Subject: Dry bath heater for teaching and clinical labs

We supply small labs across North America and need an analog dry bath heater: a bench heater whose lift-out metal blocks warm closed 1.5 mL tubes, set by dial and read on the lab's own glass thermometer. We expect to sell 1,500 a year and want to buy at $170 or less.

It must hold 80 tubes, in batches of 20 that lift out and wash separately. The tubes are 10.8 mm across under a 13 mm rim, 39 to 41 mm from rim to tip, and taper over the last 18 mm. Thermometers have ASTM E1 stems of 6 to 7 mm. Settings must run from 30 to 120 °C. Most labs switch between 37 and 95 °C several times a day and want either one back without trimming again. We need 100 °C within 40 minutes from cold, and settled blocks within 3 °C either way. People should see at a glance whether it is heating.

It runs unattended. A failed control must not bring the tubes to 160 °C, where they melt. If 30 mL is spilt with the blocks in place, none may reach the electrics. The case is wiped with 70% ethanol. Students turn dials hard against their stops, so allow for 0.6 N·m.

The bench space is 240 mm wide and 350 mm deep, cord apart. Block tops should be no more than 100 mm above the bench, for people pipetting seated. One person carries it, so 9 kg at most with blocks. Outlets are 120 V, and we can spare 3 A for each heater. Our cords need an IEC 60320 C14 inlet, and the heater must pass IEC 61010-1.

The maker is a small sheet-metal and machining firm. It can pay for one injection mould at most, and nobody there solders.

---

## 80 tubes, 3 amps, 40 minutes

Twenty tubes with 13 mm rims, pitched 17.5 to 19 mm apart so that fingers can reach them, need a block of about 74 × 95 mm. At 51 mm high it weighs about 0.8 kg.

- **Heat:** four blocks (3.2 kg) and a 0.8 kg heater plate hold 4.0 × 0.9 = 3.6 kJ/K. From 20 to 100 °C that is 290 kJ, or 120 W over 40 minutes before losses. The outlet allows 360 W. I take 300 W, which draws 2.5 A and needs 16 minutes before losses.
- **Spill:** 30 mL must find room beside the blocks.
- **Dial:** 0.6 N·m passes through everything from knob to stop.
- **Fault:** a stuck contact must be cut off below 160 °C.

## Controls in front of the well

The insulated well is 164.5 mm wide, and the control bay takes 81.1 mm from insulation to nose.

| Place for controls | Result at the limits | Verdict |
|---|---|---|
| Beside the well | 164.5 + 81.1 = 245.6 mm wide, before any case sides; limit 240 | Loses |
| Under the well | 86 mm stack + 25 mm switch bezel = 111 mm; limit 100 | Loses |
| In front, on a sloped panel | 317 mm deep; limit 350 | Taken |

The stack is feet 8, floor 1.52, spacers 15.95, plate 9.53 and blocks 51: 86 mm. The panel leans back 30 degrees to face a seated user.

## A pan that keeps the spill

| Well | Why it wins or loses |
|---|---|
| Deep-drawn pan | Needs a draw die for 1,500 a year |
| Wall welded all round to the plate | 700 mm of weld would pull the plate out of flat, and flatness carries the heat |
| Folded wall, tacked in a rebate and sealed with silicone | Taken: short tacks, and no hole through the pan floor |

The wall is 1.21 mm aluminium, 151.5 × 194 mm inside. The block set measures 148.4 × 190.4 mm with its 0.4 mm gaps, so the space round it has an area of 1,136 mm². Over the 46.6 mm from seal to rim it holds about 50 mL.

The silicone stops 0.5 mm below the blocks' seat, so the blocks rest on metal. The cover overhangs the wall by 1 mm, and drips fall inside. A foam gasket under the cover closes the rim. Every thread under the pan is blind.

Liquid that runs forward or back over the cover would find a 1 mm gap above the chassis's lips. A strip of silicone foam on each lip, 6 mm wide and 1.6 mm thick, fills it: the cover presses the strip by 1.6 - 1 = 0.6 mm.

## Two temperatures to come back to

One thermostat for the whole range would have to be turned and trimmed at each change between 37 and 95 °C. Two thermostats, 25 to 100 °C and 75 to 132 °C, keep both settings. A three-position rocker picks low, off or high. Each dial turns 300 degrees, so the low one moves 75/300 = 0.25 K per degree. Both are snap-action bimetal types with a 2 K differential.

They sense the plate itself, on a front ledge outside the pan. The ledge has a bevel parallel to the panel, so each shaft runs straight to its knob through a coupler, a stainless spindle and a panel bush. Even taken as a 4.5 mm round bar, the spindle sees 16 × 600 / (π × 4.5³) = 34 MPa at 0.6 N·m; annealed 303 yields in shear at about 120 MPa.

A manual-reset cut-out on the same ledge opens at 150 °C. It lies in series with both thermostats. A neon lamp across the heater lights whenever the heater has voltage.

## Heat up into the blocks, not out into the case

A 110 × 150 mm mica element is clamped under the plate, at 300/165 = 1.8 W/cm². Only weight presses the blocks down, so their undersides and the plate are flat.

The plate stands on four steatite spacers. At 110 K difference each passes 2.5 × 47.7e-6 / 0.016 × 110 = 0.8 W; steel ones would pass 16 W each. The steel M4 screw through each adds 50 × 8.8e-6 / 0.019 × 110 = 2.5 W. The floor holes are 5.5 mm for M4 screws, which lets the plate grow. Ceramic fibre board, 5 mm thick, lies under the well and stands round it.

## What the price and the single mould decide

A moulded case would use up the one mould, so the case is two folded sheets: a chassis that carries everything and a cover. The mould goes to the knob, at 3,000 a year. The four blocks take more metal than any other piece, so their section comes from stock 3 × 2¼ inch bar (76.2 × 57.2 mm) with little to mill away.

| Piece | Material | Process | What it asks of the shape |
|---|---|---|---|
| Chassis, cover | Steel DC01, 1.52 and 2.28 mm | Laser, bend, powder coat | One thickness each, reliefs at the chassis's flanges |
| Block (4) | Aluminium 6061-T6 | Saw, mill, anodise | Drilled wells, two set-ups |
| Heater plate | Aluminium tooling plate | Laser, mill, tap | Blind threads under the pan, bevel tapped in a jig |
| Well wall (2) | Aluminium 5052-H32 | Laser, two bends | Identical halves |
| Well seal | Silicone | Poured | Level top |
| Rim gasket | Foam | Steel-rule die | 7 mm web |
| Insulation (5 boards) | Ceramic fibre board | Cut flat | Tenons and mortises |
| Backing plate | Galvanised steel DX51D | Laser | Flat |
| Spacer (4) | Steatite | Pressed, fired | Plain ring |
| Spindle (2), block lifter | Stainless steel 303 | Turned | Knurls; flats milled on the spindle |
| Knob (2) | PA6 | Injection moulded | Cored, with draft |
| Overlay | Polyester film | Engraved, cut | Scales as grooves |

Bought: element, thermostats, cut-out, couplers, bushes, rocker, lamp, C14 inlet with 5 A fuse, foam strips for the lips, feet and fasteners. Wires are crimped and mostly push on to tabs, so nothing is soldered.

## Order of assembly

1. Press nuts and earth studs into the chassis. Fit feet, overlay, rocker, lamp, loose bushes, floor board and spacers.
2. Weld the wall, tack it to the plate, pour the seal and test the pan with water.
3. Add element, backing plate, cut-out, thermostats and couplers.
4. Lower the well 18.5 mm behind its place, so the couplers miss the panel's lip. Slide it forward and screw it from below.
5. Push in the spindles, tighten their set screws, then the bush nuts.
6. Bond the well to earth, stand the boards round it, and fit and wire the inlet.
7. Stick a foam strip on each of the chassis's lips. Screw on the cover with its gasket. Press on the knobs, run the electrical tests and load the blocks.

## Check against the brief

| Target | Verdict |
|---|---|
| 80 tubes in batches of 20 | Met: four blocks of 20 |
| Tube and thermometer fit | Met: 11.3 mm wells, 37 deep, rims 2 to 4 mm proud; 7.3 mm thermometer hole |
| 30 to 120 °C | Settings met, 25 to 132 °C; reaching 120 °C to be tested |
| Either setting back untrimmed | Met: one thermostat each |
| 100 °C in 40 min | To be tested; estimate 20 min |
| Within 3 °C | To be tested; estimate 1.5 °C |
| Shows that it is heating | Met: lamp |
| Tubes below 160 °C in a fault | To be tested; cut-out opens at 150 °C |
| 30 mL spill | To be tested: the well holds about 50 mL, and foam strips close the 1 mm gap above the chassis's lips. They end 1.7 mm short of the cover's sides, so before release a spill test over the cover must show that rocker, dial bushes, inlet and the wiring behind the narrow slots between chassis and cover sides stay dry too |
| 70% ethanol | To be tested on coating and overlay |
| 0.6 N·m at the dial | To be tested at the knob's grip, the set screws and the thermostat's stop; the spindle itself is strong enough |
| 240 × 350 mm, 100 mm high | Met: 218 over screw heads, 317 over the inlet, 86 high |
| 9 kg | Met: about 7.5 kg |
| 120 V, 3 A | Met: 2.5 A |
| C14 inlet | Met |
| IEC 61010-1 | To be tested |
| One mould, no soldering | Met |
| $170 | Not costed; stock bar, folded case and bought controls serve it, but prices of all pieces and the assembly hours must be added up before release |

Weak spots I accept:

- The cut-out can only be reset with the cover off.
- The lifter screws into the thermometer's hole, so the thermometer comes out first.
- Spills have to be wiped out cold and unplugged.

Two more stay open:

- The element is smaller than the blocks' seat, so outer tubes may run cooler. Their wells must be measured against the 3 °C; if they miss it, the element and its backing plate must grow, notched round the spacers.
- At the hottest setting the plate's growth moves the high spindle about 0.19 mm sideways, against 0.175 mm of play in its bush. It may rub lightly, so that bush must be reamed to 6.5 mm, which gives 0.25 mm of play.

design.py (build123d, millimetres) builds the pieces and their assembly, and ends with product, the parts list, where each made piece names the folder of its shop programs. Its other words: bodies: what moves as one, the first standing still; joins: how the copies of a body hold; joints: a tree, each at 0 in the pose drawn; after: joints that move first; holds_by: the pair that keeps a setting, or hand, or load; loose: taken away before the rest moves; stops: copies that meet at the end of a range; followers: pushed along until they touch; springs: their two ends; order: each copy with the way it comes from, and how far; show: about six seconds of the product at work; along: threaded on before the wire is fixed; beside: lies by the product; in_place: wound, tied or threaded where it sits; yearly: how many are made in a year; spec: the ratings, loads, sizes and flows of such a product; harnesses: wires and cables with their ends, holds and runs, cut to length. Part 1 of 2:

FILE: design.py
"""Analog dry bath heater: four blocks of 20 wells, 120 V 300 W, low and high bimetal thermostats."""
from math import cos, radians, sin, tan

from build123d import *


# Cover; x = y = 0 is the middle of the well
WIDTH, HEIGHT, FOOT_H, FOOT_SEAT = 211, 86, 8, 2.2
COVER_T, COVER_R = 2.28, 1.5
COVER_FRONT, COVER_REAR, COVER_CHIN = -155, 130, -167
NOSE, NOSE_R = (-185, 38), 2
COVER_SCREW_Y, COVER_SCREW_Z = (-115, 95), 21
CEILING = HEIGHT - COVER_T
COVER_PATH = [(WIDTH / 2, FOOT_H), (WIDTH / 2, HEIGHT), (-WIDTH / 2, HEIGHT), (-WIDTH / 2, FOOT_H)]

BLOCK_W, BLOCK_L, BLOCK_H, BLOCK_R, BLOCK_EDGE, BLOCK_GAP = 74, 95, 51, 1, 0.3, 0.4
BLOCK_LEAD = 0.8  # chamfer round the underside
WELL_D, WELL_LEAD = 11.3, 0.5  # tube 1.5 hole
WELL_DEPTH, CONE_L, CONE_END_D, CONE_TIP_R = 37, 18, 5.6, 3.2  # its end follows the tube's cone
WELLS = [(x, 19 * row) for row in range(-2, 3) for x in (-27, -9.5, 9.5, 27)]
PROBE_AT, PROBE_D, PROBE_DEPTH = (0, -9.5), 7.3, 40  # well for an ASTM E1 thermometer, stem 6 to 7
LIFTER_D, LIFTER_PITCH, LIFTER_DEPTH = 8, 0.75, 12  # its mouth is tapped for the block lifter
LIFTER_L, LIFTER_TIP, LIFTER_NECK, GRIP_D, GRIP_EDGE, GRIP_KNURL = 70, 10, (6.8, 2), 12, 0.6, 25  # neck: diameter and length
DRILL_POINT = 118
BAY_W, BAY_L, BAY_R = 149.5, 192, 1

# Chassis
CHASSIS_W, CHASSIS_T, CHASSIS_R = 205, 1.52, 1.5
KINK, CHIN, LEAN = (-178.5, 32.5), -160.5, 30
REAR, LIP = 129, 10
FLANGE_W, FLANGE_Y, FLANGE_TOP, RELIEF, RELIEF_DEPTH = 206, (-130, 110), 32, 2, 4  # only the flanges meet the cover
FEET = [(x, y) for y in (-147, 116) for x in (-90, 90)]
EARTH_STUDS, STUD_D, TOOTHED_T = [(-88, -130), (88, -130)], 4, 0.5  # for the supply's earth, and for the bond to the well
INLET_AT, INLET_CUT, INLET_R = (-84, 54), (32, 27.5), 1  # IEC 60320 C14 on its side
INLET_PINS = {"L": (-7, 3), "N": (7, 3), "E": (0, 7)}  # IEC 60320: seen from outside with earth on top, live is on the left
TIE_Y, TIE_Z, FLOOR_TIE = (45, -70), 25, (-25, -134)
FLOOR = FOOT_H + CHASSIS_T
LIP_Z = CEILING - 1
PANEL_TOP = KINK[0] + (LIP_Z - KINK[1]) * tan(radians(LEAN))
LIP_SEAL_L, LIP_SEAL_W, LIP_SEAL_Y = 203, 6, (PANEL_TOP + 6.5, REAR - 6.5)  # on the flat of each lip, clear of the cover's bends
CHASSIS_PATH = [(PANEL_TOP + LIP, LIP_Z), (PANEL_TOP, LIP_Z), KINK, (CHIN, FOOT_H), (REAR, FOOT_H), (REAR, LIP_Z), (REAR - LIP, LIP_Z)]
FLANGE_PATH = [(-FLANGE_W / 2, FLANGE_TOP), (-FLANGE_W / 2, FOOT_H), (FLANGE_W / 2, FOOT_H), (FLANGE_W / 2, FLANGE_TOP)]
CLINCH = {3: (4.2, 6.3, 1.5), 4: (5.4, 7.9, 2)}  # self-clinching nuts: hole, body, height
CLEAR, CORE = {3: 3.4, 4: 4.5}, {3: 2.5, 4: 3.3}
LOCK_WASHER = {3: (6.2, 3.1, 0.8), 4: (7.6, 4.1, 0.9)}  # outside, bore, thickness
TAB_W, TAB_T = 6.3, 0.8  # push-on tabs

# Control panel: x across, y up the slope from the knobs' line, z out of the steel
KNOB_RISE, LAMP_X, KNOB_PITCH = 31, 23, 50
KNOB_X = (LAMP_X - KNOB_PITCH / 2, LAMP_X + KNOB_PITCH / 2)
ROCKER_AT, ROCKER_CUT, ROCKER_TILT, ROCKER_TABS = (-50.5, -3), (30.2, 22.2), 14, (-10, 0, 10)
LAMP_HOLE, LAMP_DEPTH = 8, 22
BUSH_D, BUSH_BORE, BUSH_HOLE, BUSH_WASHER = 9, 6.35, 10.5, (14, 9.2, 0.5)  # the wide hole lets each bush centre on its spindle before its nut is tightened
OVERLAY_W, OVERLAY_H, OVERLAY_Y, OVERLAY_T = 204, 51, -0.5, 0.5
SWEEP, TICKS, SCALE_R, TICK_L, LINE_W, LINE_DEPTH = 300, 11, 11.4, (2, 1.2), 0.5, 0.3
KNOB_D, KNOB_TOP_D, KNOB_H, KNOB_RECESS, KNOB_SEAT, KNOB_BORE, KNOB_GRIP = 18, 11.8, 15.5, 2, 7, 13, 0.06
POINTERS = (125, 135)  # clockwise from upright, low and high
PANEL = Pos(0, *KINK) * Rot(90 - LEAN, 0, 0) * Pos(0, KNOB_RISE)

# Detent of the rocker switch, depths from its pivot: a sprung plunger in the rocker's stem rides over three greased notches
STEM_W, STEM_L, STEM_BORE, STEM_PLAY = 5.6, 9.5, 3.3, 0.3
PLUNGER_D, PLUNGER_L, PLUNGER_NOSE_R, PLUNGER_NOSE_L, PLUNGER_LIFT = 3.2, 9, 1, 2.5, 0.6
SPRING_WIRE, SPRING_D, SPRING_FREE, SPRING_FITTED, SPRING_SEAT, SPRING_RATE = 0.4, 3, 8, 6, 2, 2.1  # seven active coils
DETENT_FLANK, DETENT_CREST_R = 30, 0.4
PLUNGER_TOP = SPRING_SEAT - SPRING_FITTED
DETENT_DEPTH = PLUNGER_L - PLUNGER_TOP - PLUNGER_NOSE_R + PLUNGER_NOSE_R / cos(radians(DETENT_FLANK))

# Heated well, a liquid-tight pan: the wall stands in a rebate of the plate, and no hole passes its floor
PLATE_T, REBATE, GROOVE_W, SEAL_W, SEAL_H = 9.53, 3, 4.8, 2.5, 2.5
PLATE_TOP = HEIGHT - BLOCK_H
PLATE_Z = PLATE_TOP - PLATE_T
BLIND_TAP, BLIND_DRILL = 7, 8.1
WALL_T, WALL_R, WALL_H, OVERHANG = 1.21, 1.5, 49.1, 1  # the cover overhangs the wall, so that drips fall inside and no block catches
PAN_W, PAN_L = BAY_W + 2 * OVERHANG, BAY_L + 2 * OVERHANG
SEAT_W, SEAT_L = PAN_W - 2 * SEAL_W, PAN_L - 2 * SEAL_W
WALL_X, WALL_Y = PAN_W / 2 + WALL_T, PAN_L / 2 + WALL_T
WALL_PATH = [(0, -WALL_Y), (WALL_X, -WALL_Y), (WALL_X, WALL_Y), (0, WALL_Y)]
GASKET_T, GASKET_W = 4, 7  # the wall's rim sinks a third into it
GASKET_HOLE = (BAY_W + OVERHANG, BAY_L + OVERHANG)
HEATER_W, HEATER_L, HEATER_T, LEAD_BLOCK = 110, 150, 2, (14, 10, 5)
HEATER_SCREWS = [(x, y) for y in (-45, 45) for x in (-35, 35)]
SPACERS = [(x, y) for y in (-82, 82) for x in (-64, 64)]
SPACER_D, SPACER_H, SPACER_HOLE = 9, PLATE_Z - FLOOR, 5.5  # the floor's holes leave the plate room to grow

# Insulation
PAD_W, PAD_L, BOARD_T, BOARD_PLAY, MORTISE_PLAY = 178, 220, 5, 0.3, 0.5
SIDE_TENON, END_TENON, BOARD_ARCH = (50, 30), (76, 10), (141, 27)  # place and width; width and height
BOARD_H = CEILING - GASKET_T - FLOOR - BOARD_T
BOARD_X, BOARD_Y = WALL_X + BOARD_PLAY, WALL_Y + BOARD_PLAY

# The plate's front ledge, outside the pan: the cut-out sits on it, and both thermostats on its bevel
LEDGE_W, LEDGE_Y, BEVEL_X, BEVEL_Y, NOTCH_W, NOTCH_Y = 140, -122, -21.5, -118.5, 10, -112.5
CUT_OUT_AT, CUT_OUT_SCREW_X, CUT_OUT_TAB_X, CUT_OUT_H = (-50.5, -111.5), (-12, 12), (-6, 6), 20
BOND_AT = (48, -107.5)
BEVEL = PANEL * Pos(0, 0, -55)
BEVEL_TAP, BEVEL_DRILL = 7.2, 8.2

# Thermostats, z along the shaft from the sensing base, and the spindles that lengthen their shafts
THERMOSTAT_W, THERMOSTAT_L, THERMOSTAT_H, BOSS_H, SHAFT_TIP = 38, 14, 18, 3, 33
THERMOSTAT_SCREW_X, THERMOSTAT_TAB_X, THERMOSTAT_TAB = (-14, 14), (-7, 7), (16, 13)  # a tab's tip: y, z
SHAFT_D, FLAT, FLAT_L = 6, 4.5, 7  # 6 mm D shaft; the spindle is knurled along the knob's flat
SPINDLE_L, SPINDLE_EDGE = 36.5, 0.5
COUPLER_D, COUPLER_L, COUPLER_BORE, SET_SCREW_D, SET_SCREW_L, SET_SCREW_Z = 12, 20, 6.05, 3, 4, (-4, 4)

UP, DOWN = (Align.CENTER, Align.CENTER, Align.MIN), (Align.CENTER, Align.CENTER, Align.MAX)
FLIP = Rot(180, 0, 0)


def folded(path, thickness, radii):
    """Section of a bent sheet that lies to the left of the path."""
    with BuildSketch() as section:
        with BuildLine():
            FilletPolyline(*path, radius=radii)
            offset(amount=thickness, side=Side.LEFT)
        make_face()
    return section.sketch


def make_ring(outside, bore, height):
    with BuildPart() as ring:
        Cylinder(outside / 2, height, align=UP)
        Hole(bore / 2)
    return ring.part


def panel_openings():
    with BuildSketch() as openings:
        with Locations(ROCKER_AT):
            Rectangle(ROCKER_CUT[0] + 0.2, ROCKER_CUT[1])  # the switch wants 0.2 more in a panel over 1.5
        with Locations(*[(x, 0) for x in KNOB_X]):
            Circle(BUSH_HOLE / 2)
        with Locations((LAMP_X, 0)):
            Circle(LAMP_HOLE / 2)
    return openings.sketch


def floor_holes():
    """Place and diameter of each hole in the chassis floor."""
    return [(at, CLINCH[3][0]) for at in FEET] + [(at, SPACER_HOLE) for at in SPACERS] + [(at, STUD_D) for at in EARTH_STUDS]


# ---------------------------------------------------------------- case
def make_cover():
    shoulder = CEILING - COVER_R
    with BuildPart() as cover:
        with BuildSketch(Plane.XZ):
            add(folded(COVER_PATH, COVER_T, COVER_R + COVER_T))
        extrude(amount=-NOSE[0], both=True)
        with BuildSketch(Plane.YZ) as side:
            Polygon((COVER_REAR, FOOT_H), (COVER_REAR, HEIGHT), (COVER_FRONT, HEIGHT), (COVER_FRONT, shoulder), NOSE, (COVER_CHIN, FOOT_H), align=None)
            fillet(side.vertices().filter_by_position(Axis.Y, 0, NOSE[1]), NOSE_R)
            with Locations(*[(y, COVER_SCREW_Z) for y in COVER_SCREW_Y]):
                Circle(CLEAR[4] / 2, mode=Mode.SUBTRACT)
        extrude(amount=WIDTH, both=True, mode=Mode.INTERSECT)
        with BuildSketch(Plane.XY.offset(HEIGHT)):
            RectangleRounded(BAY_W, BAY_L, BAY_R)
        extrude(amount=-COVER_T, mode=Mode.SUBTRACT)
    return cover.part


def make_chassis():
    outer, half = CHASSIS_R + CHASSIS_T, CHASSIS_W / 2
    middle, length = sum(FLANGE_Y) / 2, FLANGE_Y[1] - FLANGE_Y[0]
    with BuildPart() as chassis:
        with BuildSketch(Plane.YZ):
            add(folded(CHASSIS_PATH, CHASSIS_T, outer))
        extrude(amount=half, both=True)
        with Locations((-half, middle, FOOT_H), (half, middle, FOOT_H)):  # bend reliefs
            Box(2 * RELIEF_DEPTH, length + 2 * RELIEF, 2 * outer, mode=Mode.SUBTRACT)
        with BuildSketch(Plane.XZ.offset(-middle)):  # side flanges
            add(folded(FLANGE_PATH, CHASSIS_T, outer))
        extrude(amount=length / 2, both=True)
        with BuildSketch(Plane.YZ):
            with Locations(*[(y, COVER_SCREW_Z) for y in COVER_SCREW_Y]):
                Circle(CLINCH[4][0] / 2)
        extrude(amount=FLANGE_W / 2, both=True, mode=Mode.SUBTRACT)
        with BuildSketch(Plane(PANEL)):
            add(panel_openings())
        with BuildSketch(Plane.XZ.offset(CHASSIS_T - REAR)):
            with Locations(INLET_AT):
                RectangleRounded(*INLET_CUT, INLET_R)
        with BuildSketch(Plane.XY.offset(FLOOR)):
            for at, d in floor_holes():
                with Locations(at):
                    Circle(d / 2)
        extrude(amount=-CHASSIS_T, mode=Mode.SUBTRACT)
    return chassis.part


def make_lip_seal():
    """Foam strip, drawn as the cover presses it."""
    with BuildPart() as seal:
        Box(LIP_SEAL_L, LIP_SEAL_W, CEILING - LIP_Z, align=UP)
    return seal.part


def overlay_outline():
    with BuildSketch() as outline:
        with Locations((0, OVERLAY_Y)):
            RectangleRounded(OVERLAY_W, OVERLAY_H, 1)
        add(panel_openings(), mode=Mode.SUBTRACT)
        with Locations((LAMP_X, 0)):  # the snaps of lamp and switch pass it
            Circle(LAMP_HOLE / 2 + 0.35, mode=Mode.SUBTRACT)
        with Locations(ROCKER_AT):
            RectangleRounded(ROCKER_CUT[0] + 1.4, ROCKER_CUT[1] + 0.6, 0.7, mode=Mode.SUBTRACT)
        with Locations(*[(x, 0) for x in KNOB_X]):  # the bushes' washers lie on the steel
            Circle((BUSH_WASHER[0] + BUSH_HOLE - BUSH_D) / 2, mode=Mode.SUBTRACT)
    return outline.sketch


def make_overlay():
    with BuildSketch() as scale:  # eleven ticks on an arc
        with BuildLine():
            CenterArc((0, 0), SCALE_R, 90 - SWEEP / 2, SWEEP)
        trace(line_width=LINE_W)
        for k in range(TICKS):
            with PolarLocations(SCALE_R - LINE_W / 2, 1, 90 - SWEEP / 2 + k * SWEEP / (TICKS - 1)):
                Rectangle(TICK_L[k % 2], LINE_W, align=(Align.MIN, Align.CENTER))
    with BuildPart() as overlay:
        extrude(overlay_outline(), OVERLAY_T)
        with BuildSketch(Plane.XY.offset(OVERLAY_T)):
            with Locations(*[(x, 0) for x in KNOB_X]):
                add(scale.sketch)
        extrude(amount=-LINE_DEPTH, mode=Mode.SUBTRACT)
    return overlay.part


def make_knob():
    """The pointer faces +y, and the shaft's flat lies opposite."""
    base, top = KNOB_D / 2, KNOB_TOP_D / 2
    with BuildPart() as knob:
        with BuildSketch(Plane.XZ):  # cone on a skirt, with a raised rim
            Polygon((0, 0), (base, 0), (base - 0.1, 2), (top, KNOB_H), (top - 1.2, KNOB_H), (top - 1.5, KNOB_H - 0.5), (0, KNOB_H - 0.5), align=None)
        revolve(axis=Axis.Z)
        for z, width, tip in ((0, 2.2, base + 0.2), (KNOB_H, 1.6, 7.6)):  # pointer
            with BuildSketch(Plane.XY.offset(z)):
                with Locations((0, top - 0.8)):
                    Rectangle(width, tip - top + 0.8, align=(Align.CENTER, Align.MIN))
        loft()
        with BuildSketch(Plane.XZ) as coring:  # cored out round the hub and over the bush's nut
            Polygon((0, 0), (base - 1.3, 0), (5.25, KNOB_BORE), (4.45, KNOB_BORE), (4.3, KNOB_RECESS), (0, KNOB_RECESS), align=None)
            fillet(coring.vertices().group_by(Axis.Y)[-1], 0.35)
        revolve(axis=Axis.Z, mode=Mode.SUBTRACT)
        Cone(SHAFT_D / 2 + 0.2, SHAFT_D / 2 + 0.05, KNOB_SEAT, align=UP, mode=Mode.SUBTRACT)
        with BuildSketch(Plane.XY.offset(KNOB_SEAT)):  # the seat grips, and its flat drives
            Circle((SHAFT_D - KNOB_GRIP) / 2)
            split(bisect_by=Plane.XZ.offset(FLAT - SHAFT_D / 2), keep=Keep.BOTTOM)
        extrude(amount=KNOB_BORE - KNOB_SEAT, mode=Mode.SUBTRACT)
    return knob.part


# ---------------------------------------------------------------- blocks and heated well
def tube_well():
    """Down from z = 0: lead-in, bore, and a cone with a round tip."""
    bore = WELL_D / 2
    with BuildPart() as well:
        with BuildSketch(Plane.XZ) as section:
            Polygon((0, 0), (0, -WELL_DEPTH), (CONE_END_D / 2, -WELL_DEPTH), (bore, CONE_L - WELL_DEPTH), (bore, -WELL_LEAD), (bore + WELL_LEAD, 0), align=None)
            fillet(section.vertices().group_by(Axis.Y)[0].sort_by(Axis.X)[-1], CONE_TIP_R)
        revolve(axis=Axis.Z)
    return well.part


def make_block():
    well, point = tube_well(), PROBE_D / 2 / tan(radians(DRILL_POINT / 2))
    with BuildPart() as block:
        with BuildSketch():
            RectangleRounded(BLOCK_W, BLOCK_L, BLOCK_R)
        extrude(amount=BLOCK_H)
        chamfer(block.edges().group_by(Axis.Z)[-1], BLOCK_EDGE)
        chamfer(block.edges().group_by(Axis.Z)[0], BLOCK_LEAD)
        with Locations(*[(*at, BLOCK_H) for at in WELLS]):
            add(well, mode=Mode.SUBTRACT)
        with Locations((*PROBE_AT, BLOCK_H)):
            CounterBoreHole(PROBE_D / 2, LIFTER_D / 2, LIFTER_DEPTH, PROBE_DEPTH)
        with Locations((*PROBE_AT, BLOCK_H - PROBE_DEPTH)):
            Cone(0, PROBE_D / 2, point, align=DOWN, mode=Mode.SUBTRACT)
    return block.part


def make_block_lifter():
    """Screws into a block's thermometer well; its grip is knurled."""
    with BuildPart() as lifter:
        Cylinder(LIFTER_D / 2, LIFTER_TIP - LIFTER_NECK[1], align=UP)
        Cylinder(LIFTER_NECK[0] / 2, LIFTER_TIP, align=UP)
        with Locations((0, 0, LIFTER_TIP)):
            Cylinder(GRIP_D / 2, LIFTER_L - LIFTER_TIP, align=UP)
        ends = lifter.edges().group_by(Axis.Z)
        chamfer(ends[0] + ends[-1], GRIP_EDGE)
    return lifter.part


def plate_outline():
    half = LEDGE_W / 2
    with BuildSketch() as outline:
        RectangleRounded(2 * WALL_X, 2 * WALL_Y, WALL_R + WALL_T)
        Polygon((-half, 0), (-half, LEDGE_Y), (BEVEL_X - NOTCH_W, LEDGE_Y), (BEVEL_X - NOTCH_W, NOTCH_Y), (BEVEL_X, NOTCH_Y), (BEVEL_X, BEVEL_Y), (half, BEVEL_Y), (half, 0), align=None)
        fillet(outline.vertices().filter_by_position(Axis.Y, LEDGE_Y, NOTCH_Y), 1)
    return outline.sketch


def ledge_holes():
    """Place and size of the threads through the ledge."""
    return [((CUT_OUT_AT[0] + x, CUT_OUT_AT[1]), 3) for x in CUT_OUT_SCREW_X] + [(BOND_AT, 4)]


def bevel_holes():
    """Places of the thermostats' screws on the plate, with z outward."""
    return [Pos(0, 0, -PLATE_Z) * BEVEL * Pos(knob + x, 0) for knob in KNOB_X for x in THERMOSTAT_SCREW_X]


def make_heater_plate():
    with BuildPart() as plate:
        extrude(plate_outline(), PLATE_T)
        with BuildSketch(Plane.XY.offset(PLATE_T)):  # rebate round the blocks' seat; across the ledge it is a groove
            Rectangle(SEAT_W + 2 * GROOVE_W, SEAT_L + 2 * GROOVE_W)
            Rectangle(SEAT_W, SEAT_L, mode=Mode.SUBTRACT)
        extrude(amount=-REBATE, mode=Mode.SUBTRACT)
        with Locations(Pos(BEVEL_X, 0, -PLATE_Z) * BEVEL):
            Box(LEDGE_W, 3 * PLATE_T, PLATE_T, align=(Align.MIN, Align.CENTER, Align.MIN), mode=Mode.SUBTRACT)
        with Locations(*bevel_holes()):
            Hole(3 / 2, BEVEL_TAP)
            Hole(CORE[3] / 2, BEVEL_DRILL)
        with Locations(*[Pos(*at) * FLIP for at in SPACERS + HEATER_SCREWS]):
            Hole(4 / 2, BLIND_TAP)
            Hole(CORE[4] / 2, BLIND_DRILL)
        for at, d in ledge_holes():
            with Locations(at):
                Hole(d / 2)
    return plate.part


def make_well_wall():
    with BuildPart() as wall:
        with BuildSketch():
            add(folded(WALL_PATH, WALL_T, WALL_R + WALL_T))
        extrude(amount=WALL_H)
    return wall.part


def make_well_seal():
    """Silicone, poured between the wall and the blocks' seat to just under the seat's face."""
    with BuildPart() as seal:
        with BuildSketch():
            RectangleRounded(PAN_W, PAN_L, WALL_R)
            Rectangle(SEAT_W, SEAT_L, mode=Mode.SUBTRACT)
        extrude(amount=SEAL_H)
    return seal.part


def make_rim_gasket():
    with BuildPart() as gasket:
        with BuildSketch():
            RectangleRounded(*[side + 2 * GASKET_W for side in GASKET_HOLE], BAY_R)
            RectangleRounded(*GASKET_HOLE, BAY_R, mode=Mode.SUBTRACT)
        extrude(amount=GASKET_T)
    return gasket.part


def make_backing_plate():
    with BuildPart() as plate:
        with BuildSketch():
            RectangleRounded(HEATER_W, HEATER_L, 3)
            with Locations(*HEATER_SCREWS):
                Circle(CLEAR[4] / 2, mode=Mode.SUBTRACT)
            with Locations((LAMP_X, -HEATER_L / 2)):  # clamps the mica on three sides of its lead block
                RectangleRounded(LEAD_BLOCK[0] + 4, 2 * LEAD_BLOCK[1] + 4, 2, mode=Mode.SUBTRACT)
        extrude(amount=CHASSIS_T)
    return plate.part


def make_spacer():
    return make_ring(SPACER_D, CLEAR[4], SPACER_H)


def make_floor_insulation():
    with BuildPart() as pad:
        with BuildSketch():
            Rectangle(PAD_W, PAD_L)
            with Locations(*SPACERS):
                Circle(SPACER_D / 2 + 0.25, mode=Mode.SUBTRACT)
            with GridLocations(2 * BOARD_X + BOARD_T, 2 * SIDE_TENON[0], 2, 2):  # mortises for the boards
                Rectangle(BOARD_T + MORTISE_PLAY, SIDE_TENON[1] + 1, mode=Mode.SUBTRACT)
            with GridLocations(2 * END_TENON[0], 2 * BOARD_Y + BOARD_T, 2, 2):
                Rectangle(END_TENON[1] + 1, BOARD_T + MORTISE_PLAY, mode=Mode.SUBTRACT)
        extrude(amount=BOARD_T)
    return pad.part


def make_board(length, tenon, arch=None):
    with BuildPart() as board:
        with BuildSketch():
            Rectangle(length, BOARD_H, align=(Align.CENTER, Align.MIN))
            with GridLocations(2 * tenon[0], 0, 2, 1):
                Rectangle(tenon[1], BOARD_T, align=(Align.CENTER, Align.MAX))
            if arch:  # passes the plate's ledge and the heater's leads
                Rectangle(*arch, align=(Align.CENTER, Align.MIN), mode=Mode.SUBTRACT)
        extrude(amount=BOARD_T)
    return board.part


def make_side_insulation():
    return make_board(2 * WALL_Y, SIDE_TENON)


def make_end_insulation():
    return make_board(2 * (BOARD_X + BOARD_T), END_TENON)


def make_front_insulation():
    return make_board(2 * (BOARD_X + BOARD_T), END_TENON, BOARD_ARCH)


def make_spindle():
    """Lengthens a thermostat's shaft and keeps its heat from the knob. The flats for set screw and knob face +y."""
    with BuildPart() as spindle:
        Cylinder(SHAFT_D / 2, SPINDLE_L, align=UP)
        chamfer(spindle.edges().filter_by(GeomType.CIRCLE), SPINDLE_EDGE)
        with Locations(*[(0, FLAT, z) for z in (0, SPINDLE_L)]):
            Box(SHAFT_D, SHAFT_D, 2 * FLAT_L, mode=Mode.SUBTRACT)
    return spindle.part


# ---------------------------------------------------------------- bought parts
def make_thermostat():
    """Enclosed, with the bimetal on its base, a snap blade, and the shaft's friction spring and stops inside."""
    with BuildPart() as body:
        with BuildSketch():
            RectangleRounded(THERMOSTAT_W, THERMOSTAT_L, 3)
            with Locations(*[(x, 0) for x in THERMOSTAT_SCREW_X]):
                Circle(CLEAR[3] / 2, mode=Mode.SUBTRACT)
        extrude(amount=THERMOSTAT_H)
        Cylinder(5, THERMOSTAT_H + BOSS_H, align=UP)
        with Locations((0, 0, THERMOSTAT_H + BOSS_H)):
            Hole(SHAFT_D / 2 + 0.03, THERMOSTAT_H / 2 + BOSS_H)
        with Locations(*[(x, *THERMOSTAT_TAB) for x in THERMOSTAT_TAB_X]):
            Box(TAB_W, 10, TAB_T, align=(Align.CENTER, Align.MAX, Align.CENTER))
    return body.part


def make_thermostat_shaft():
    with BuildPart() as shaft:
        with Locations((0, 0, SHAFT_TIP)):
            Cylinder(SHAFT_D / 2, SHAFT_TIP - THERMOSTAT_H / 2, align=DOWN)
        with Locations((0, FLAT - SHAFT_D / 2, SHAFT_TIP)):
            Box(SHAFT_D, SHAFT_D, 10, align=(Align.CENTER, Align.MIN, Align.MAX), mode=Mode.SUBTRACT)
    return shaft.part


def make_coupler():
    with BuildPart() as coupler:
        Cylinder(COUPLER_D / 2, COUPLER_L)
        Hole(COUPLER_BORE / 2)
        with Locations(*[Pos(0, COUPLER_D / 2, z) * Rot(-90, 0, 0) for z in SET_SCREW_Z]):
            Hole(SET_SCREW_D / 2, COUPLER_D / 2)
    return coupler.part


def make_panel_bush():
    with BuildPart() as bush:
        with BuildSketch():
            RegularPolygon(7, 6, major_radius=False)
        extrude(amount=-3)
        Cylinder(BUSH_D / 2, 4.5, align=UP)
        Hole(BUSH_BORE / 2)
    return bush.part


def make_rocker_housing():
    behind, edge, stem = OVERLAY_T + CHASSIS_T, ROCKER_CUT[0] / 2, STEM_W / 2
    flank_top = stem * tan(radians(DETENT_FLANK)) - DETENT_DEPTH
    with BuildPart() as housing:
        with BuildSketch():
            RectangleRounded(33, 25, 3)
        extrude(amount=2.2)
        chamfer(housing.edges().group_by(Axis.Z)[-1], 0.6)
        Box(ROCKER_CUT[0] - 0.3, ROCKER_CUT[1] - 0.3, 17, align=DOWN)
        with BuildSketch(Plane.XZ):  # snap wedges
            Polygon((edge - 0.2, -behind), (edge - 0.2, -11), (edge + 0.6, -behind), align=None)
            mirror(about=Plane.YZ)
        extrude(amount=5, both=True)
        Box(23.4, 19.6, 14, mode=Mode.SUBTRACT)
        with BuildSketch(Plane.XZ) as pocket:  # a notch each for low, off and high; the end walls stop the stem
            with Locations(*[Rot(0, 0, k * ROCKER_TILT) for k in (-1, 0, 1)]):
                Polygon((-stem, 0), (-stem, flank_top), (0, -DETENT_DEPTH), (stem, flank_top), (stem, 0), align=None)
            fillet(pocket.vertices().group_by(Axis.Y)[2], DETENT_CREST_R)
        extrude(amount=stem + STEM_PLAY, both=True, mode=Mode.SUBTRACT)
        Cylinder(1.05, 21, rotation=(90, 0, 0), mode=Mode.SUBTRACT)
        with Locations(*[(x, 0, -17) for x in ROCKER_TABS]):
            Box(TAB_T, TAB_W, 9, align=DOWN)
    return housing.part


def make_rocker():
    with BuildPart() as rocker:
        with BuildSketch(Plane.XZ):
            with BuildLine():
                ThreePointArc((-10, 5.3), (0, 3.8), (10, 5.3))
                ThreePointArc((10, 5.3), (11.3, 0), (10.9, -3))
                Line((10.9, -3), (-10.9, -3))
                ThreePointArc((-10.9, -3), (-11.3, 0), (-10, 5.3))
            make_face()
        extrude(amount=9.5, both=True)
        Cylinder(1, 20.8, rotation=(90, 0, 0))
        Box(STEM_W, STEM_W, STEM_L, align=DOWN)
        with Locations((0, 0, SPRING_SEAT)):  # seats the spring and guides the plunger
            Cylinder(STEM_BORE / 2, SPRING_SEAT + STEM_L, align=DOWN, mode=Mode.SUBTRACT)
    return rocker.part


def make_rocker_plunger():
    with BuildPart() as plunger:
        Cylinder(PLUNGER_D / 2, PLUNGER_L - PLUNGER_NOSE_L, align=DOWN)
        Cylinder(PLUNGER_NOSE_R, PLUNGER_L - PLUNGER_NOSE_R, align=DOWN)
        with Locations((0, 0, PLUNGER_NOSE_R - PLUNGER_L)):
            Sphere(PLUNGER_NOSE_R)
    return plunger.part


def make_lamp():
    body, behind = LAMP_HOLE / 2 - 0.05, OVERLAY_T + CHASSIS_T
    with BuildPart() as lamp:
        with BuildSketch(Plane.XZ):  # barrel, barb and a domed lens with prism rings
            Polygon((0, -LAMP_DEPTH), (body, -LAMP_DEPTH), (body, -behind - 4), (body + 0.4, -behind), (body, -behind), (body, 0), (4.6, 0), (4.6, 1.5),
                    (3.6, 2.5), (3.4, 2.2), (2.4, 3.1), (2.2, 2.8), (1.2, 3.5), (0, 3.5), align=None)
        revolve(axis=Axis.Z)
    return lamp.part


def make_inlet():
    """IEC 60320 C14 with a fuse drawer; its earth pin lies toward +y."""
    high, wide = INLET_CUT
    with BuildPart() as inlet:
        with BuildSketch():
            RectangleRounded(31, 36, 2)
        extrude(amount=3)
        with BuildSketch():
            RectangleRounded(wide - 0.4, high - 0.4, 2.3)
        extrude(amount=-24)
        with BuildSketch(Plane.XY.offset(3)):
            Polygon((-12.3, -3.3), (12.3, -3.3), (12.3, 8.3), (7.3, 13.3), (-7.3, 13.3), (-12.3, 8.3), align=None)
        extrude(amount=-16.5, mode=Mode.SUBTRACT)
        for pin, at in INLET_PINS.items():
            with Locations((*at, -13.5)):
                Box(2, 4, 16 if pin == "E" else 13.5, align=UP)  # earth makes first
            with Locations((*at, -24)):
                Box(TAB_T, TAB_W, 8, align=DOWN)
        with BuildSketch(Plane.XZ):  # snaps
            Polygon((wide / 2 - 0.5, -CHASSIS_T), (wide / 2 - 0.5, -8.5), (wide / 2 + 0.8, -CHASSIS_T), align=None)
            mirror(about=Plane.YZ)
        extrude(amount=4, both=True)
        with BuildSketch(Plane.XY.offset(3)):  # fuse drawer
            with Locations((0, -10.2)):
                Rectangle(24, 8)
                Rectangle(23, 7, mode=Mode.SUBTRACT)
        extrude(amount=-1.5, mode=Mode.SUBTRACT)
    return inlet.part


def make_heater():
    with BuildPart() as heater:
        with BuildSketch():
            Rectangle(HEATER_W, HEATER_L)
            with Locations(*HEATER_SCREWS):
                Circle(2.5, mode=Mode.SUBTRACT)
        extrude(amount=HEATER_T)
        with Locations((LAMP_X, -HEATER_L / 2)):
            Box(*LEAD_BLOCK, align=(Align.CENTER, Align.MIN, Align.MAX))
    return heater.part


def make_cut_out():
    with BuildPart() as cut_out:
        with BuildSketch():
            SlotOverall(32, 8)
            Circle(9.7)
            with Locations(*[(x, 0) for x in CUT_OUT_SCREW_X]):
                Circle(CLEAR[3] / 2, mode=Mode.SUBTRACT)
        extrude(amount=0.8)
        Cylinder(7.5, 11, align=UP)
        Cylinder(1.5, 16, align=UP)  # reset button
        with Locations(*[(x, 0) for x in CUT_OUT_TAB_X]):
            Box(TAB_T, TAB_W, CUT_OUT_H, align=UP)
    return cut_out.part


def make_foot():
    with BuildPart() as foot:
        Cone(6.25, 7.5, FOOT_H, align=DOWN)
        fillet(foot.edges().group_by(Axis.Z)[0], 0.9)
        with Locations(Pos(0, 0, -FOOT_H) * FLIP):
            CounterBoreHole(1.65, 3.4, FOOT_H - FOOT_SEAT)
    return foot.part


def make_tie_mount():
    with BuildPart() as mount:
        Box(12.5, 12.5, 1, align=UP)
        Box(6, 6, 3.5, align=UP)
        with Locations((0, 0, 1)):
            Box(3.2, 6, 1.4, align=UP, mode=Mode.SUBTRACT)
    return mount.part


def make_pan_screw(d, length):
    head, high = {3: (5.6, 2.4), 4: (8, 3.1)}[d]
    with BuildPart() as screw:
        Cylinder(head / 2, high, align=UP)
        fillet(screw.edges().group_by(Axis.Z)[-1], high / 2)
        Cylinder(d / 2, length, align=DOWN)
        with Locations((0, 0, high)):
            for turn in (0, 90):
                Box(head / 2, d / 5, high / 2, rotation=(0, 0, turn), align=DOWN, mode=Mode.SUBTRACT)
    return screw.part


def make_nut(d, flats, height):
    with BuildPart() as nut:
        with BuildSketch():
            RegularPolygon(flats / 2, 6, major_radius=False)
            Circle(d / 2, mode=Mode.SUBTRACT)
        extrude(amount=height)
    return nut.part


def make_clinch_nut(d):
    shank, body, height = CLINCH[d]
    with BuildPart() as nut:
        Cylinder(body / 2, height, align=UP)
        Cylinder(shank / 2, 0.9, align=DOWN)
        Hole(d / 2)
    return nut.part


def make_rod(d, length, align=UP):
    with BuildPart() as rod:
        Cylinder(d / 2, length, align=align)
    return rod.part

# ---------------------------------------------------------------- places
BLOCKS = [Pos(x * (BLOCK_W + BLOCK_GAP) / 2, y * (BLOCK_L + BLOCK_GAP) / 2, PLATE_TOP) * Rot(0, 0, turn) for x, y, turn in ((-1, -1, 180), (1, -1, 0), (-1, 1, 0), (1, 1, 0))]
SWITCH = PANEL * Pos(*ROCKER_AT, OVERLAY_T)
ROCKER = SWITCH * Rot(0, ROCKER_TILT, 0)
PLUNGER = ROCKER * Pos(0, 0, PLUNGER_TOP)
LAMP = PANEL * Pos(LAMP_X, 0, OVERLAY_T)
INLET = Pos(INLET_AT[0], REAR, INLET_AT[1]) * Rot(-90, 0, 0) * Rot(0, 0, 90)
CUT_OUT = Pos(*CUT_OUT_AT, PLATE_TOP)
EARTHS = [Pos(*at, FLOOR) for at in EARTH_STUDS] + [Pos(*BOND_AT, PLATE_TOP)]
SIDES = [Pos(0, y, COVER_SCREW_Z) * Rot(0, 90 * side, 0) for side in (-1, 1) for y in COVER_SCREW_Y]
TIES = [Pos(CHASSIS_T - FLANGE_W / 2, y, TIE_Z) * Rot(0, 90, 0) * Rot(0, 0, 90) for y in TIE_Y] + [Pos(*FLOOR_TIE, FLOOR)]
BUSHES = [PANEL * Pos(x, 0) for x in KNOB_X]
THERMOSTATS = [BEVEL * Pos(x, 0) for x in KNOB_X]
THERMOSTAT_SCREWS = [thermostat * Pos(x, 0, THERMOSTAT_H) for thermostat in THERMOSTATS for x in THERMOSTAT_SCREW_X]
SHAFTS = [thermostat * Rot(0, 0, 180 - turn) for thermostat, turn in zip(THERMOSTATS, POINTERS)]
SPINDLES = [shaft * Pos(0, 0, SHAFT_TIP) for shaft in SHAFTS]
HEATER = Pos(0, 0, PLATE_Z - HEATER_T)
BACKING = HEATER * Pos(0, 0, -CHASSIS_T)
CLAMPS = [BACKING * Pos(*at) * FLIP for at in HEATER_SCREWS]
LEGS = [Pos(*at, FOOT_H) * FLIP for at in SPACERS]
END_BOARD = Pos(0, -BOARD_Y, FLOOR + BOARD_T) * Rot(90, 0, 0)

if __name__ == "__main__":
    assembly = Compound(children=[
        Location() * make_chassis(),  # Chassis-1
        Location() * make_cover(),  # Cover-1
        Pos(0, 0, CEILING - GASKET_T) * make_rim_gasket(),  # Rim gasket-1
        *[Pos(0, y, LIP_Z) * make_lip_seal() for y in LIP_SEAL_Y],  # Lip seal
        PANEL * make_overlay(),  # Overlay-1
        *(BLOCKS * make_block()),  # Block
        Pos(LIFTER_L / 2, REAR + 2 * GRIP_D, GRIP_D / 2) * Rot(0, -90, 0) * make_block_lifter(),  # Block lifter-1
        *[spindle * Pos(0, 0, SPINDLE_L - KNOB_BORE) * Rot(0, 0, 180) * make_knob() for spindle in SPINDLES],  # Knob
        SWITCH * make_rocker_housing(),  # Switch housing-1
        ROCKER * make_rocker(),  # Switch rocker-1
        PLUNGER * make_rocker_plunger(),  # Switch plunger-1
        PLUNGER * make_ring(SPRING_D, SPRING_D - 2 * SPRING_WIRE, SPRING_FITTED),  # Switch spring-1
        LAMP * make_lamp(),  # Heat lamp-1
        INLET * make_inlet(),  # Mains inlet-1
        *[Pos(*at, FOOT_H) * make_foot() for at in FEET],  # Foot
        *[Pos(*at, FOOT_H - FOOT_SEAT) * FLIP * make_pan_screw(3, 6) for at in FEET],  # Foot screw
        *[Pos(*at, FLOOR) * make_clinch_nut(3) for at in FEET],  # Foot nut
        *[side * Pos(0, 0, WIDTH / 2 + TOOTHED_T) * make_pan_screw(4, 8) for side in SIDES],  # Cover screw
        *[side * Pos(0, 0, WIDTH / 2) * make_ring(8, 4.3, TOOTHED_T) for side in SIDES],  # Cover washer
        *[side * Pos(0, 0, FLANGE_W / 2 - CHASSIS_T) * FLIP * make_clinch_nut(4) for side in SIDES],  # Cover nut
        *(TIES * make_tie_mount()),  # Tie mount
        *[earth * Pos(0, 0, -CHASSIS_T) * make_rod(STUD_D, 12) for earth in EARTHS[:2]],  # Earth stud
        *(EARTHS * make_ring(8, 4.3, TOOTHED_T)),  # Toothed washer
        *[earth * Pos(0, 0, 1.3) * make_ring(*LOCK_WASHER[4]) for earth in EARTHS],  # Earth washer
        *[earth * Pos(0, 0, 2.2) * make_nut(4, 7, 3.2) for earth in EARTHS[:2]],  # Earth nut
        EARTHS[2] * Pos(0, 0, 2.2) * make_pan_screw(4, 8),  # Earth screw-1
        Pos(0, 0, PLATE_Z) * make_heater_plate(),  # Heater plate-1
        *[Pos(0, 0, PLATE_TOP - REBATE) * Rot(0, 0, turn) * make_well_wall() for turn in (0, 180)],  # Well wall
        Pos(0, 0, PLATE_TOP - REBATE) * make_well_seal(),  # Well seal-1
        HEATER * make_heater(),  # Heater-1
        BACKING * make_backing_plate(),  # Backing plate-1
        *(CLAMPS * make_ring(*LOCK_WASHER[4])),  # Clamp washer
        *[clamp * Pos(0, 0, 0.9) * make_pan_screw(4, 10) for clamp in CLAMPS],  # Clamp screw
        *[Pos(*at, FLOOR) * make_spacer() for at in SPACERS],  # Spacer
        *(LEGS * make_ring(9, 4.3, 0.8)),  # Plate washer
        *[leg * Pos(0, 0, 0.8) * make_ring(*LOCK_WASHER[4]) for leg in LEGS],  # Plate spring washer
        *[leg * Pos(0, 0, 1.7) * make_pan_screw(4, 25) for leg in LEGS],  # Plate screw
        Pos(0, 0, FLOOR) * make_floor_insulation(),  # Floor insulation-1
        *[Rot(0, 0, turn) * Pos(0, -BOARD_X, FLOOR + BOARD_T) * Rot(90, 0, 0) * make_side_insulation() for turn in (90, 270)],  # Side insulation
        Rot(0, 0, 180) * END_BOARD * make_end_insulation(),  # End insulation-1
        END_BOARD * make_front_insulation(),  # Front insulation-1
        CUT_OUT * make_cut_out(),  # Thermal cut-out-1
        *[CUT_OUT * Pos(x, 0, 0.8) * make_ring(*LOCK_WASHER[3]) for x in CUT_OUT_SCREW_X],  # Cut-out washer
        *[CUT_OUT * Pos(x, 0, 1.6) * make_pan_screw(3, 8) for x in CUT_OUT_SCREW_X],  # Cut-out screw
        THERMOSTATS[0] * make_thermostat(),  # Low thermostat-1
        SHAFTS[0] * make_thermostat_shaft(),  # Low shaft-1
        THERMOSTATS[1] * make_thermostat(),  # High thermostat-1
        SHAFTS[1] * make_thermostat_shaft(),  # High shaft-1
        *(THERMOSTAT_SCREWS * make_ring(*LOCK_WASHER[3])),  # Thermostat washer
        *[place * Pos(0, 0, 0.8) * make_pan_screw(3, 25) for place in THERMOSTAT_SCREWS],  # Thermostat screw
        *(SPINDLES * make_spindle()),  # Spindle
        *(SPINDLES * make_coupler()),  # Coupler
        *[spindle * Pos(0, FLAT - SHAFT_D / 2 + SET_SCREW_L, z) * Rot(-90, 0, 0) * make_rod(SET_SCREW_D, SET_SCREW_L, DOWN) for z in SET_SCREW_Z for spindle in SPINDLES],  # Set screw
        *[bush * Pos(0, 0, -CHASSIS_T) * make_panel_bush() for bush in BUSHES],  # Panel bush
        *(BUSHES * make_ring(*BUSH_WASHER)),  # Bush washer
        *[bush * Pos(0, 0, BUSH_WASHER[2]) * make_nut(BUSH_D, 11, 2) for bush in BUSHES],  # Bush nut
    ])


def made(name, material, finish, **more):
    return {name: {"folder": name.lower().replace(" ", "_"), "material": material, "finish": finish, **more}}


def bought(name, what, **more):
    return {name: {"bought": what, **more}}


def copies(name, count):
    return [f"{name}-{k + 1}" for k in range(count)]


def spot(place, *local):
    return list((place * Pos(*local)).position)


def way(place, *local):
    return list((place * Pos(*local)).position - place.position)


def put(names, *direction, travel=30):
    return {"put": [names] if isinstance(names, str) else names, "from": list(direction), "travel": travel}


OUT, IN, ABOVE, BELOW = way(PANEL, 0, 0, 1), way(PANEL, 0, 0, -1), (0, 0, 1), (0, 0, -1)
RANGES = ("low", "high")
ROCKER_SWITCH = f"rocker switch 33 x 25, on-off-on with detents, cut-out 30.2 x 22.2, 1-pole, 16 A 250 V, 5 N, plunger on a compression spring of free length {SPRING_FREE}, {SPRING_RATE} N/mm"
SERRATED_WASHER = dict(what="serrated lock washer M4, DIN 6798 A, 4.3 x 8 x 0.5", material="zinc steel", finish="zinc steel", grams=0.1)
SPRING_WASHER_3 = dict(what="spring lock washer M3, DIN 127 B, 3.1 x 6.2 x 0.8", material="zinc steel", finish="zinc steel", grams=0.1)
SPRING_WASHER_4 = dict(what="spring lock washer M4, DIN 127 B, 4.1 x 7.6 x 0.9", material="zinc steel", finish="zinc steel", grams=0.2)


def thermostat(name, low, high):
    what = f"adjustable bimetal thermostat {low} to {high} C, snap action, 2 K differential, 10 A 250 V, 6 mm D shaft, turn {SWEEP} deg"
    return {**bought(f"{name} thermostat", what, material="steatite ceramic", finish="white ceramic", grams=22), **bought(f"{name} shaft", what, material="zinc steel", finish="zinc steel", grams=5)}


def fine_thread(male, length):
    return [{"male": male, "d": BUSH_D, "pitch": 0.75, "from": [0, 0, 0], "to": [0, 0, length]}]


def tab(copy, place, *local, out=(0, 0, 1)):
    """A push-on receptacle on the tab whose tip lies at local."""
    return {"on": copy, "by": "spade 6.3", "at": spot(place, *local), "out": way(place, *out)}


def rocker_tab(k):
    """A flag receptacle: its wire leaves upward, clear of the hot ledge behind the switch."""
    return {**tab("Switch housing-1", SWITCH, ROCKER_TABS[k], 0, -26, out=(0, 1, 0)), "by": "flag 6.3"}


def thermostat_tab(n, k):
    return tab(f"{RANGES[n].title()} thermostat-1", THERMOSTATS[n], THERMOSTAT_TAB_X[k], *THERMOSTAT_TAB, out=(0, 1, 0))


def cut_out_tab(k):
    return tab("Thermal cut-out-1", CUT_OUT, CUT_OUT_TAB_X[k], 0, CUT_OUT_H)


def earth_ring(copy, n, out):
    return {"on": copy, "by": "ring M4", "at": spot(EARTHS[n], 0, 0, TOOTHED_T), "out": out, "row": ABOVE}


def set_screws(first):
    return [put(f"Set screw-{n}", *way(spindle, 0, 1), travel=90) for n, spindle in enumerate(SPINDLES, first)]


def click(act, start, end, side):
    """The plunger takes up its play, climbs a flank, passes the crest, and runs by itself into the next notch."""
    curve = [[start + share * (end - start), newtons] for share, newtons in ((0, 0), (0.05, 4.5), (0.3, 4.5), (0.55, 0), (0.7, -2.2), (0.95, -2.2), (1, 0))]
    return {"act": act, "joint": "range", "from": start, "to": end, "grip": "Switch rocker-1", "at": spot(ROCKER, 8 * side, 0, 4.8), "hold": "Chassis-1",
            "by": ["Switch spring-1", ["Switch plunger-1", "Switch housing-1"]], "curve": curve, "source": "worked"}


def turn_up(n):
    start, end = -SWEEP / 2 - POINTERS[n - 1], SWEEP / 2 - POINTERS[n - 1]
    return {"act": f"turn the {RANGES[n - 1]} knob up", "joint": f"{RANGES[n - 1]} knob", "from": start, "to": end, "grip": f"Knob-{n}", "at": spot(SPINDLES[n - 1], 7, 0, SPINDLE_L - 4),
            "hold": "Chassis-1", "by": ["the bought thermostat's friction spring"], "curve": [[start, 60], [start + 5, 50], [end, 55]], "source": "usual for an adjustable thermostat, 30 to 150 N mm"}


def move_block(act, start, end, newtons):
    return {"act": act, "joint": "lift 2", "from": start, "to": end, "grip": "Block-2", "at": spot(BLOCKS[1], *PROBE_AT, BLOCK_H), "hold": "Chassis-1",
            "by": ["weight"], "curve": [[start, newtons], [end, newtons]], "source": "worked"}


AMPS, TUBE_WEIGHT = 2.5, 0.015  # a tube with 0.5 mL in it, in N

product = {
    "name": "Analog dry bath heater, four blocks",
    "yearly": 1500,
    "pieces": {
        **made("Chassis", "steel DC01", "black paint"),
        **made("Cover", "steel DC01", "#eceae0 paint"),
        **made("Overlay", "polyester film", "#9da2a5 plastic"),
        **made("Block", "aluminium 6061-T6", "anodised aluminium"),
        **made("Knob", "PA6", "black plastic"),
        **made("Heater plate", "aluminium tooling plate", "aluminium"),
        **made("Backing plate", "galvanised steel DX51D", "zinc steel"),
        **made("Well wall", "aluminium 5052-H32", "aluminium"),
        **made("Well seal", "silicone", "red rubber"),
        **made("Rim gasket", "foam", "grey rubber"),
        **made("Floor insulation", "ceramic fibre board", "white felt"),
        **made("Side insulation", "ceramic fibre board", "white felt"),
        **made("End insulation", "ceramic fibre board", "white felt"),
        **made("Front insulation", "ceramic fibre board", "white felt"),
        **made("Spindle", "stainless steel 303", "stainless steel"),
        **made("Block lifter", "stainless steel 303", "stainless steel"),
        **made("Spacer", "ceramic steatite", "white ceramic"),
        # Thermostats and cut-out are bedded on the plate with thermal paste
        **thermostat("Low", 25, 100),
        **thermostat("High", 75, 132),
        **bought("Switch housing", ROCKER_SWITCH, material="pa66", finish="black plastic", grams=11),
        **bought("Switch rocker", ROCKER_SWITCH, material="pa66", finish="black plastic", grams=3),
        **bought("Switch plunger", ROCKER_SWITCH, material="pa66", finish="white plastic", grams=0.1),
        **bought("Switch spring", ROCKER_SWITCH, material="spring steel", finish="zinc steel", grams=0.1),
        **bought("Heat lamp", "snap-in neon indicator lamp 8 mm, 120 V 0.25 W, with resistor and silicone leads", material="pc", finish="#ff6a1e plastic", grams=3),
        **bought("Mains inlet", "IEC appliance inlet C14, 10 A, with fuse 5 x 20 F 5 A, snap-in, 1.5 mm panel", material="pa6", finish="black plastic", grams=18),
        **bought("Heater", "mica heating element 110 x 150, 120 V 300 W, with PTFE leads", material="mica", finish="grey", grams=90),
        **bought("Thermal cut-out", "ceramic bimetal disc cut-out, 150 C, opens when hot, manual reset, 10 A", material="steatite ceramic", finish="white ceramic", grams=8),
        **bought("Coupler", "rigid shaft coupler for 6 mm shafts, 12 x 20, brass, tapped M3", material="brass", finish="brass", grams=14,
                 threads=[{"male": False, "d": SET_SCREW_D, "pitch": 0.5, "from": [0, COUPLER_D / 2, z], "to": [0, COUPLER_BORE / 2, z]} for z in SET_SCREW_Z]),
        **bought("Panel bush", "panel bearing, bore 6.35, M9x0.75, brass", material="brass", finish="brass", grams=5, threads=fine_thread(True, 4.5)),
        **bought("Bush washer", "panel washer 9.2 x 14 x 0.5", material="zinc steel", finish="zinc steel", grams=0.3),
        **bought("Bush nut", "thin panel nut M9x0.75, hexagon 11, 2 thick, brass", material="brass", finish="brass", grams=0.7, threads=fine_thread(False, 2)),
        **bought("Foot", "rubber foot 15 x 8, screw hole M3, 5 kg", material="rubber", finish="black rubber", grams=1.6),
        **bought("Tie mount", "self-adhesive cable tie mount 12.5 x 12.5", material="pa66", finish="white plastic", grams=0.3),
        **bought("Lip seal", "self-adhesive closed-cell silicone foam strip 6 x 1.6, soft, cut to 203", material="foam", finish="grey rubber", grams=0.5),
        # Toothed and split washers are drawn as plain rings, pressed flat
        **bought("Toothed washer", **SERRATED_WASHER),
        **bought("Cover washer", **SERRATED_WASHER),  # earths the cover through its screws
        **bought("Earth washer", **SPRING_WASHER_4),
        **bought("Clamp washer", **SPRING_WASHER_4),
        **bought("Plate spring washer", **SPRING_WASHER_4),
        **bought("Cut-out washer", **SPRING_WASHER_3),
        **bought("Thermostat washer", **SPRING_WASHER_3),
        **{name: {"bought": size} for name, size in {
            "Foot screw": "ISO7045 M3x6", "Foot nut": "CLINCH M3", "Cover screw": "ISO7045 M4x8", "Cover nut": "CLINCH M4",
            "Earth stud": "STUD M4x12", "Earth nut": "ISO4032 M4", "Earth screw": "ISO7045 M4x8", "Clamp screw": "ISO7045 M4x10",
            "Plate screw": "ISO7045 M4x25", "Plate washer": "ISO7089 M4", "Cut-out screw": "ISO7045 M3x8",
            "Thermostat screw": "ISO7045 M3x25", "Set screw": "ISO4026 M3x4"}.items()},
    },
    "beside": ["Block lifter-1"],
    "bodies": {
        "case": ["Chassis-1"],
        "rocker": ["Switch rocker-1", "Switch spring-1"],
        "plunger": ["Switch plunger-1"],
        **{f"{name} dial": [f"{name.title()} shaft-1", f"Coupler-{n}", f"Set screw-{n}", f"Set screw-{n + 2}", f"Spindle-{n}", f"Knob-{n}"] for n, name in enumerate(RANGES, 1)},
        **{f"block {n}": [f"Block-{n}"] for n in range(1, 5)},
    },
    "joins": [
        # Nuts and studs are self-clinching: the sheet flows into their groove, which isn't drawn
        *[[name, "Chassis-1", "press"] for name in (*copies("Foot nut", 4), *copies("Cover nut", 4), *copies("Earth stud", 2))],
        *[[name, "Chassis-1", "snap"] for name in ("Switch housing-1", "Heat lamp-1", "Mains inlet-1")],
        *[[name, "Chassis-1", "glue"] for name in ("Overlay-1", *copies("Tie mount", 3), *copies("Lip seal", 2))],
        ["Rim gasket-1", "Cover-1", "glue"],  # silicone adhesive backing
        ["Well wall-1", "Well wall-2", "weld"],  # both seams TIG-welded tight
        *[[name, "Heater plate-1", "weld"] for name in copies("Well wall", 2)],  # three short tacks each hold and earth them, and leave the plate flat
        *[["Well seal-1", name, "glue"] for name in ("Heater plate-1", *copies("Well wall", 2))],  # RTV silicone for 250 C bonds as it cures
        *[[f"Knob-{n}", f"Spindle-{n}", "press"] for n in (1, 2)],  # the knurl's crests stand 0.2 over the diameter drawn
    ],
    "joints": [
        {"name": "range", "type": "hinge", "on": "case", "moves": "rocker", "at": spot(SWITCH, 0), "axis": way(SWITCH, 0, 1), "range": [-2 * ROCKER_TILT, 0], "holds_by": ["Switch plunger-1", "Switch housing-1"]},
        {"name": "plunger", "type": "slide", "on": "rocker", "moves": "plunger", "at": spot(PLUNGER, 0), "axis": way(PLUNGER, 0, 0, 1), "range": [0, PLUNGER_LIFT]},
        *[{"name": f"{name} knob", "type": "hinge", "on": "case", "moves": f"{name} dial", "at": spot(place, 0, 0, THERMOSTAT_H), "axis": IN, "range": [-SWEEP / 2 - turn, SWEEP / 2 - turn],
           "holds_by": [f"{name.title()} thermostat-1", f"{name.title()} shaft-1"]} for name, place, turn in zip(RANGES, THERMOSTATS, POINTERS)],
        *[{"name": f"lift {n}", "type": "slide", "on": "case", "moves": f"block {n}", "at": spot(block, 0), "axis": ABOVE, "range": [0, 55], "loose": True} for n, block in enumerate(BLOCKS, 1)],
    ],
    "stops": [{"joint": "range", "at": end, "between": ["Switch rocker-1", "Switch housing-1"]} for end in (-2 * ROCKER_TILT, 0)],
    "followers": [{"joint": "plunger", "between": ["Switch plunger-1", "Switch housing-1"], "toward": -1}],
    "springs": [{"copy": "Switch spring-1", "from": ["plunger", spot(PLUNGER, 0)], "to": ["rocker", spot(ROCKER, 0, 0, SPRING_SEAT)]}],
    "harnesses": [
        # Live runs through fuse, cut-out, rocker and one thermostat to the heater; the lamp lies across the heater.
        # On cut-out and thermostats the receptacles are nickel-plated steel in glass sleeves
        {"name": "Mains", "after": "Mains inlet-1",
         "ends": {"inlet": {**tab("Mains inlet-1", INLET, 0, 4, -32, out=BELOW), "pins": {pin: spot(INLET, *at, -32) for pin, at in INLET_PINS.items()}},
                  "earth": earth_ring("Earth stud-1", 0, [-0.4, 1, 0]),
                  "cut-out": cut_out_tab(0),
                  "low": thermostat_tab(0, 1),
                  "high": thermostat_tab(1, 0),
                  "heater": {"on": "Heater-1", "by": "lead", "at": spot(HEATER, LAMP_X, -HEATER_L / 2, -3), "out": [0, -1, 0], "row": [1, 0, 0], "pitch": 6},
                  "lamp": {"on": "Heat lamp-1", "by": "lead", "at": spot(LAMP, 0, 0, -LAMP_DEPTH), "out": IN, "row": [1, 0, 0], "pitch": 3}},
         "holds": {**{f"tie {n}": {"tie": f"Tie mount-{n}", "at": spot(place, 0, 0, 6), "along": way(place, -1)} for n, place in enumerate(TIES[:2], 1)},
                   "tie 3": {"tie": "Tie mount-3", "at": spot(TIES[2], 0, 0, 5), "along": [1, 0, 0]},
                   "corner": {"at": [-94, -95, 26], "along": [0, -1, 0]},
                   "foot": {"at": [LAMP_X, -130, 22], "along": ABOVE},
                   "top": {"at": [LAMP_X, -126, 58], "along": ABOVE}},
         "runs": [["inlet", 54, "tie 1", 120, "tie 2", 26, "corner"], ["corner", 31, "earth"], ["corner", 85, [-86, -111, 55], [-68, -111, 75], "cut-out"],
                  ["corner", 95, [-86, -114, 24], [-70, -131, 17], "tie 3", 55, "foot"], ["foot", 60, [LAMP_X, -112, 19], "heater"], ["foot", 38, "top"],
                  ["top", 42, [14, -113, 74], "low"], ["top", 42, [32, -113, 74], "high"], ["top", 30, [LAMP_X, -135, 62], "lamp"]],
         "wires": [["L", "inlet.L", "cut-out.1", "AWG18 silicone black", AMPS], ["N", "inlet.N", "heater.1", "AWG18 PTFE white", AMPS], ["PE", "inlet.E", "earth.1", "AWG18 silicone green-yellow"],
                   ["HEAT", "low.1", "high.1", "AWG18 silicone red", AMPS], ["HEAT", "low.1", "heater.2", "AWG18 PTFE red", AMPS],
                   ["HEAT", "high.1", "lamp.1", "AWG22 silicone red", 0.002], ["N", "inlet.N", "lamp.2", "AWG22 silicone white", 0.002]]},
        {"name": "Switch feed", "after": "Mains inlet-1", "ends": {"cut-out": cut_out_tab(1), "switch": rocker_tab(1)},
         "runs": [["cut-out", 55, [-46, -118, 74], "switch"]], "wires": [["FEED", "cut-out.1", "switch.1", "AWG18 silicone brown", AMPS]]},
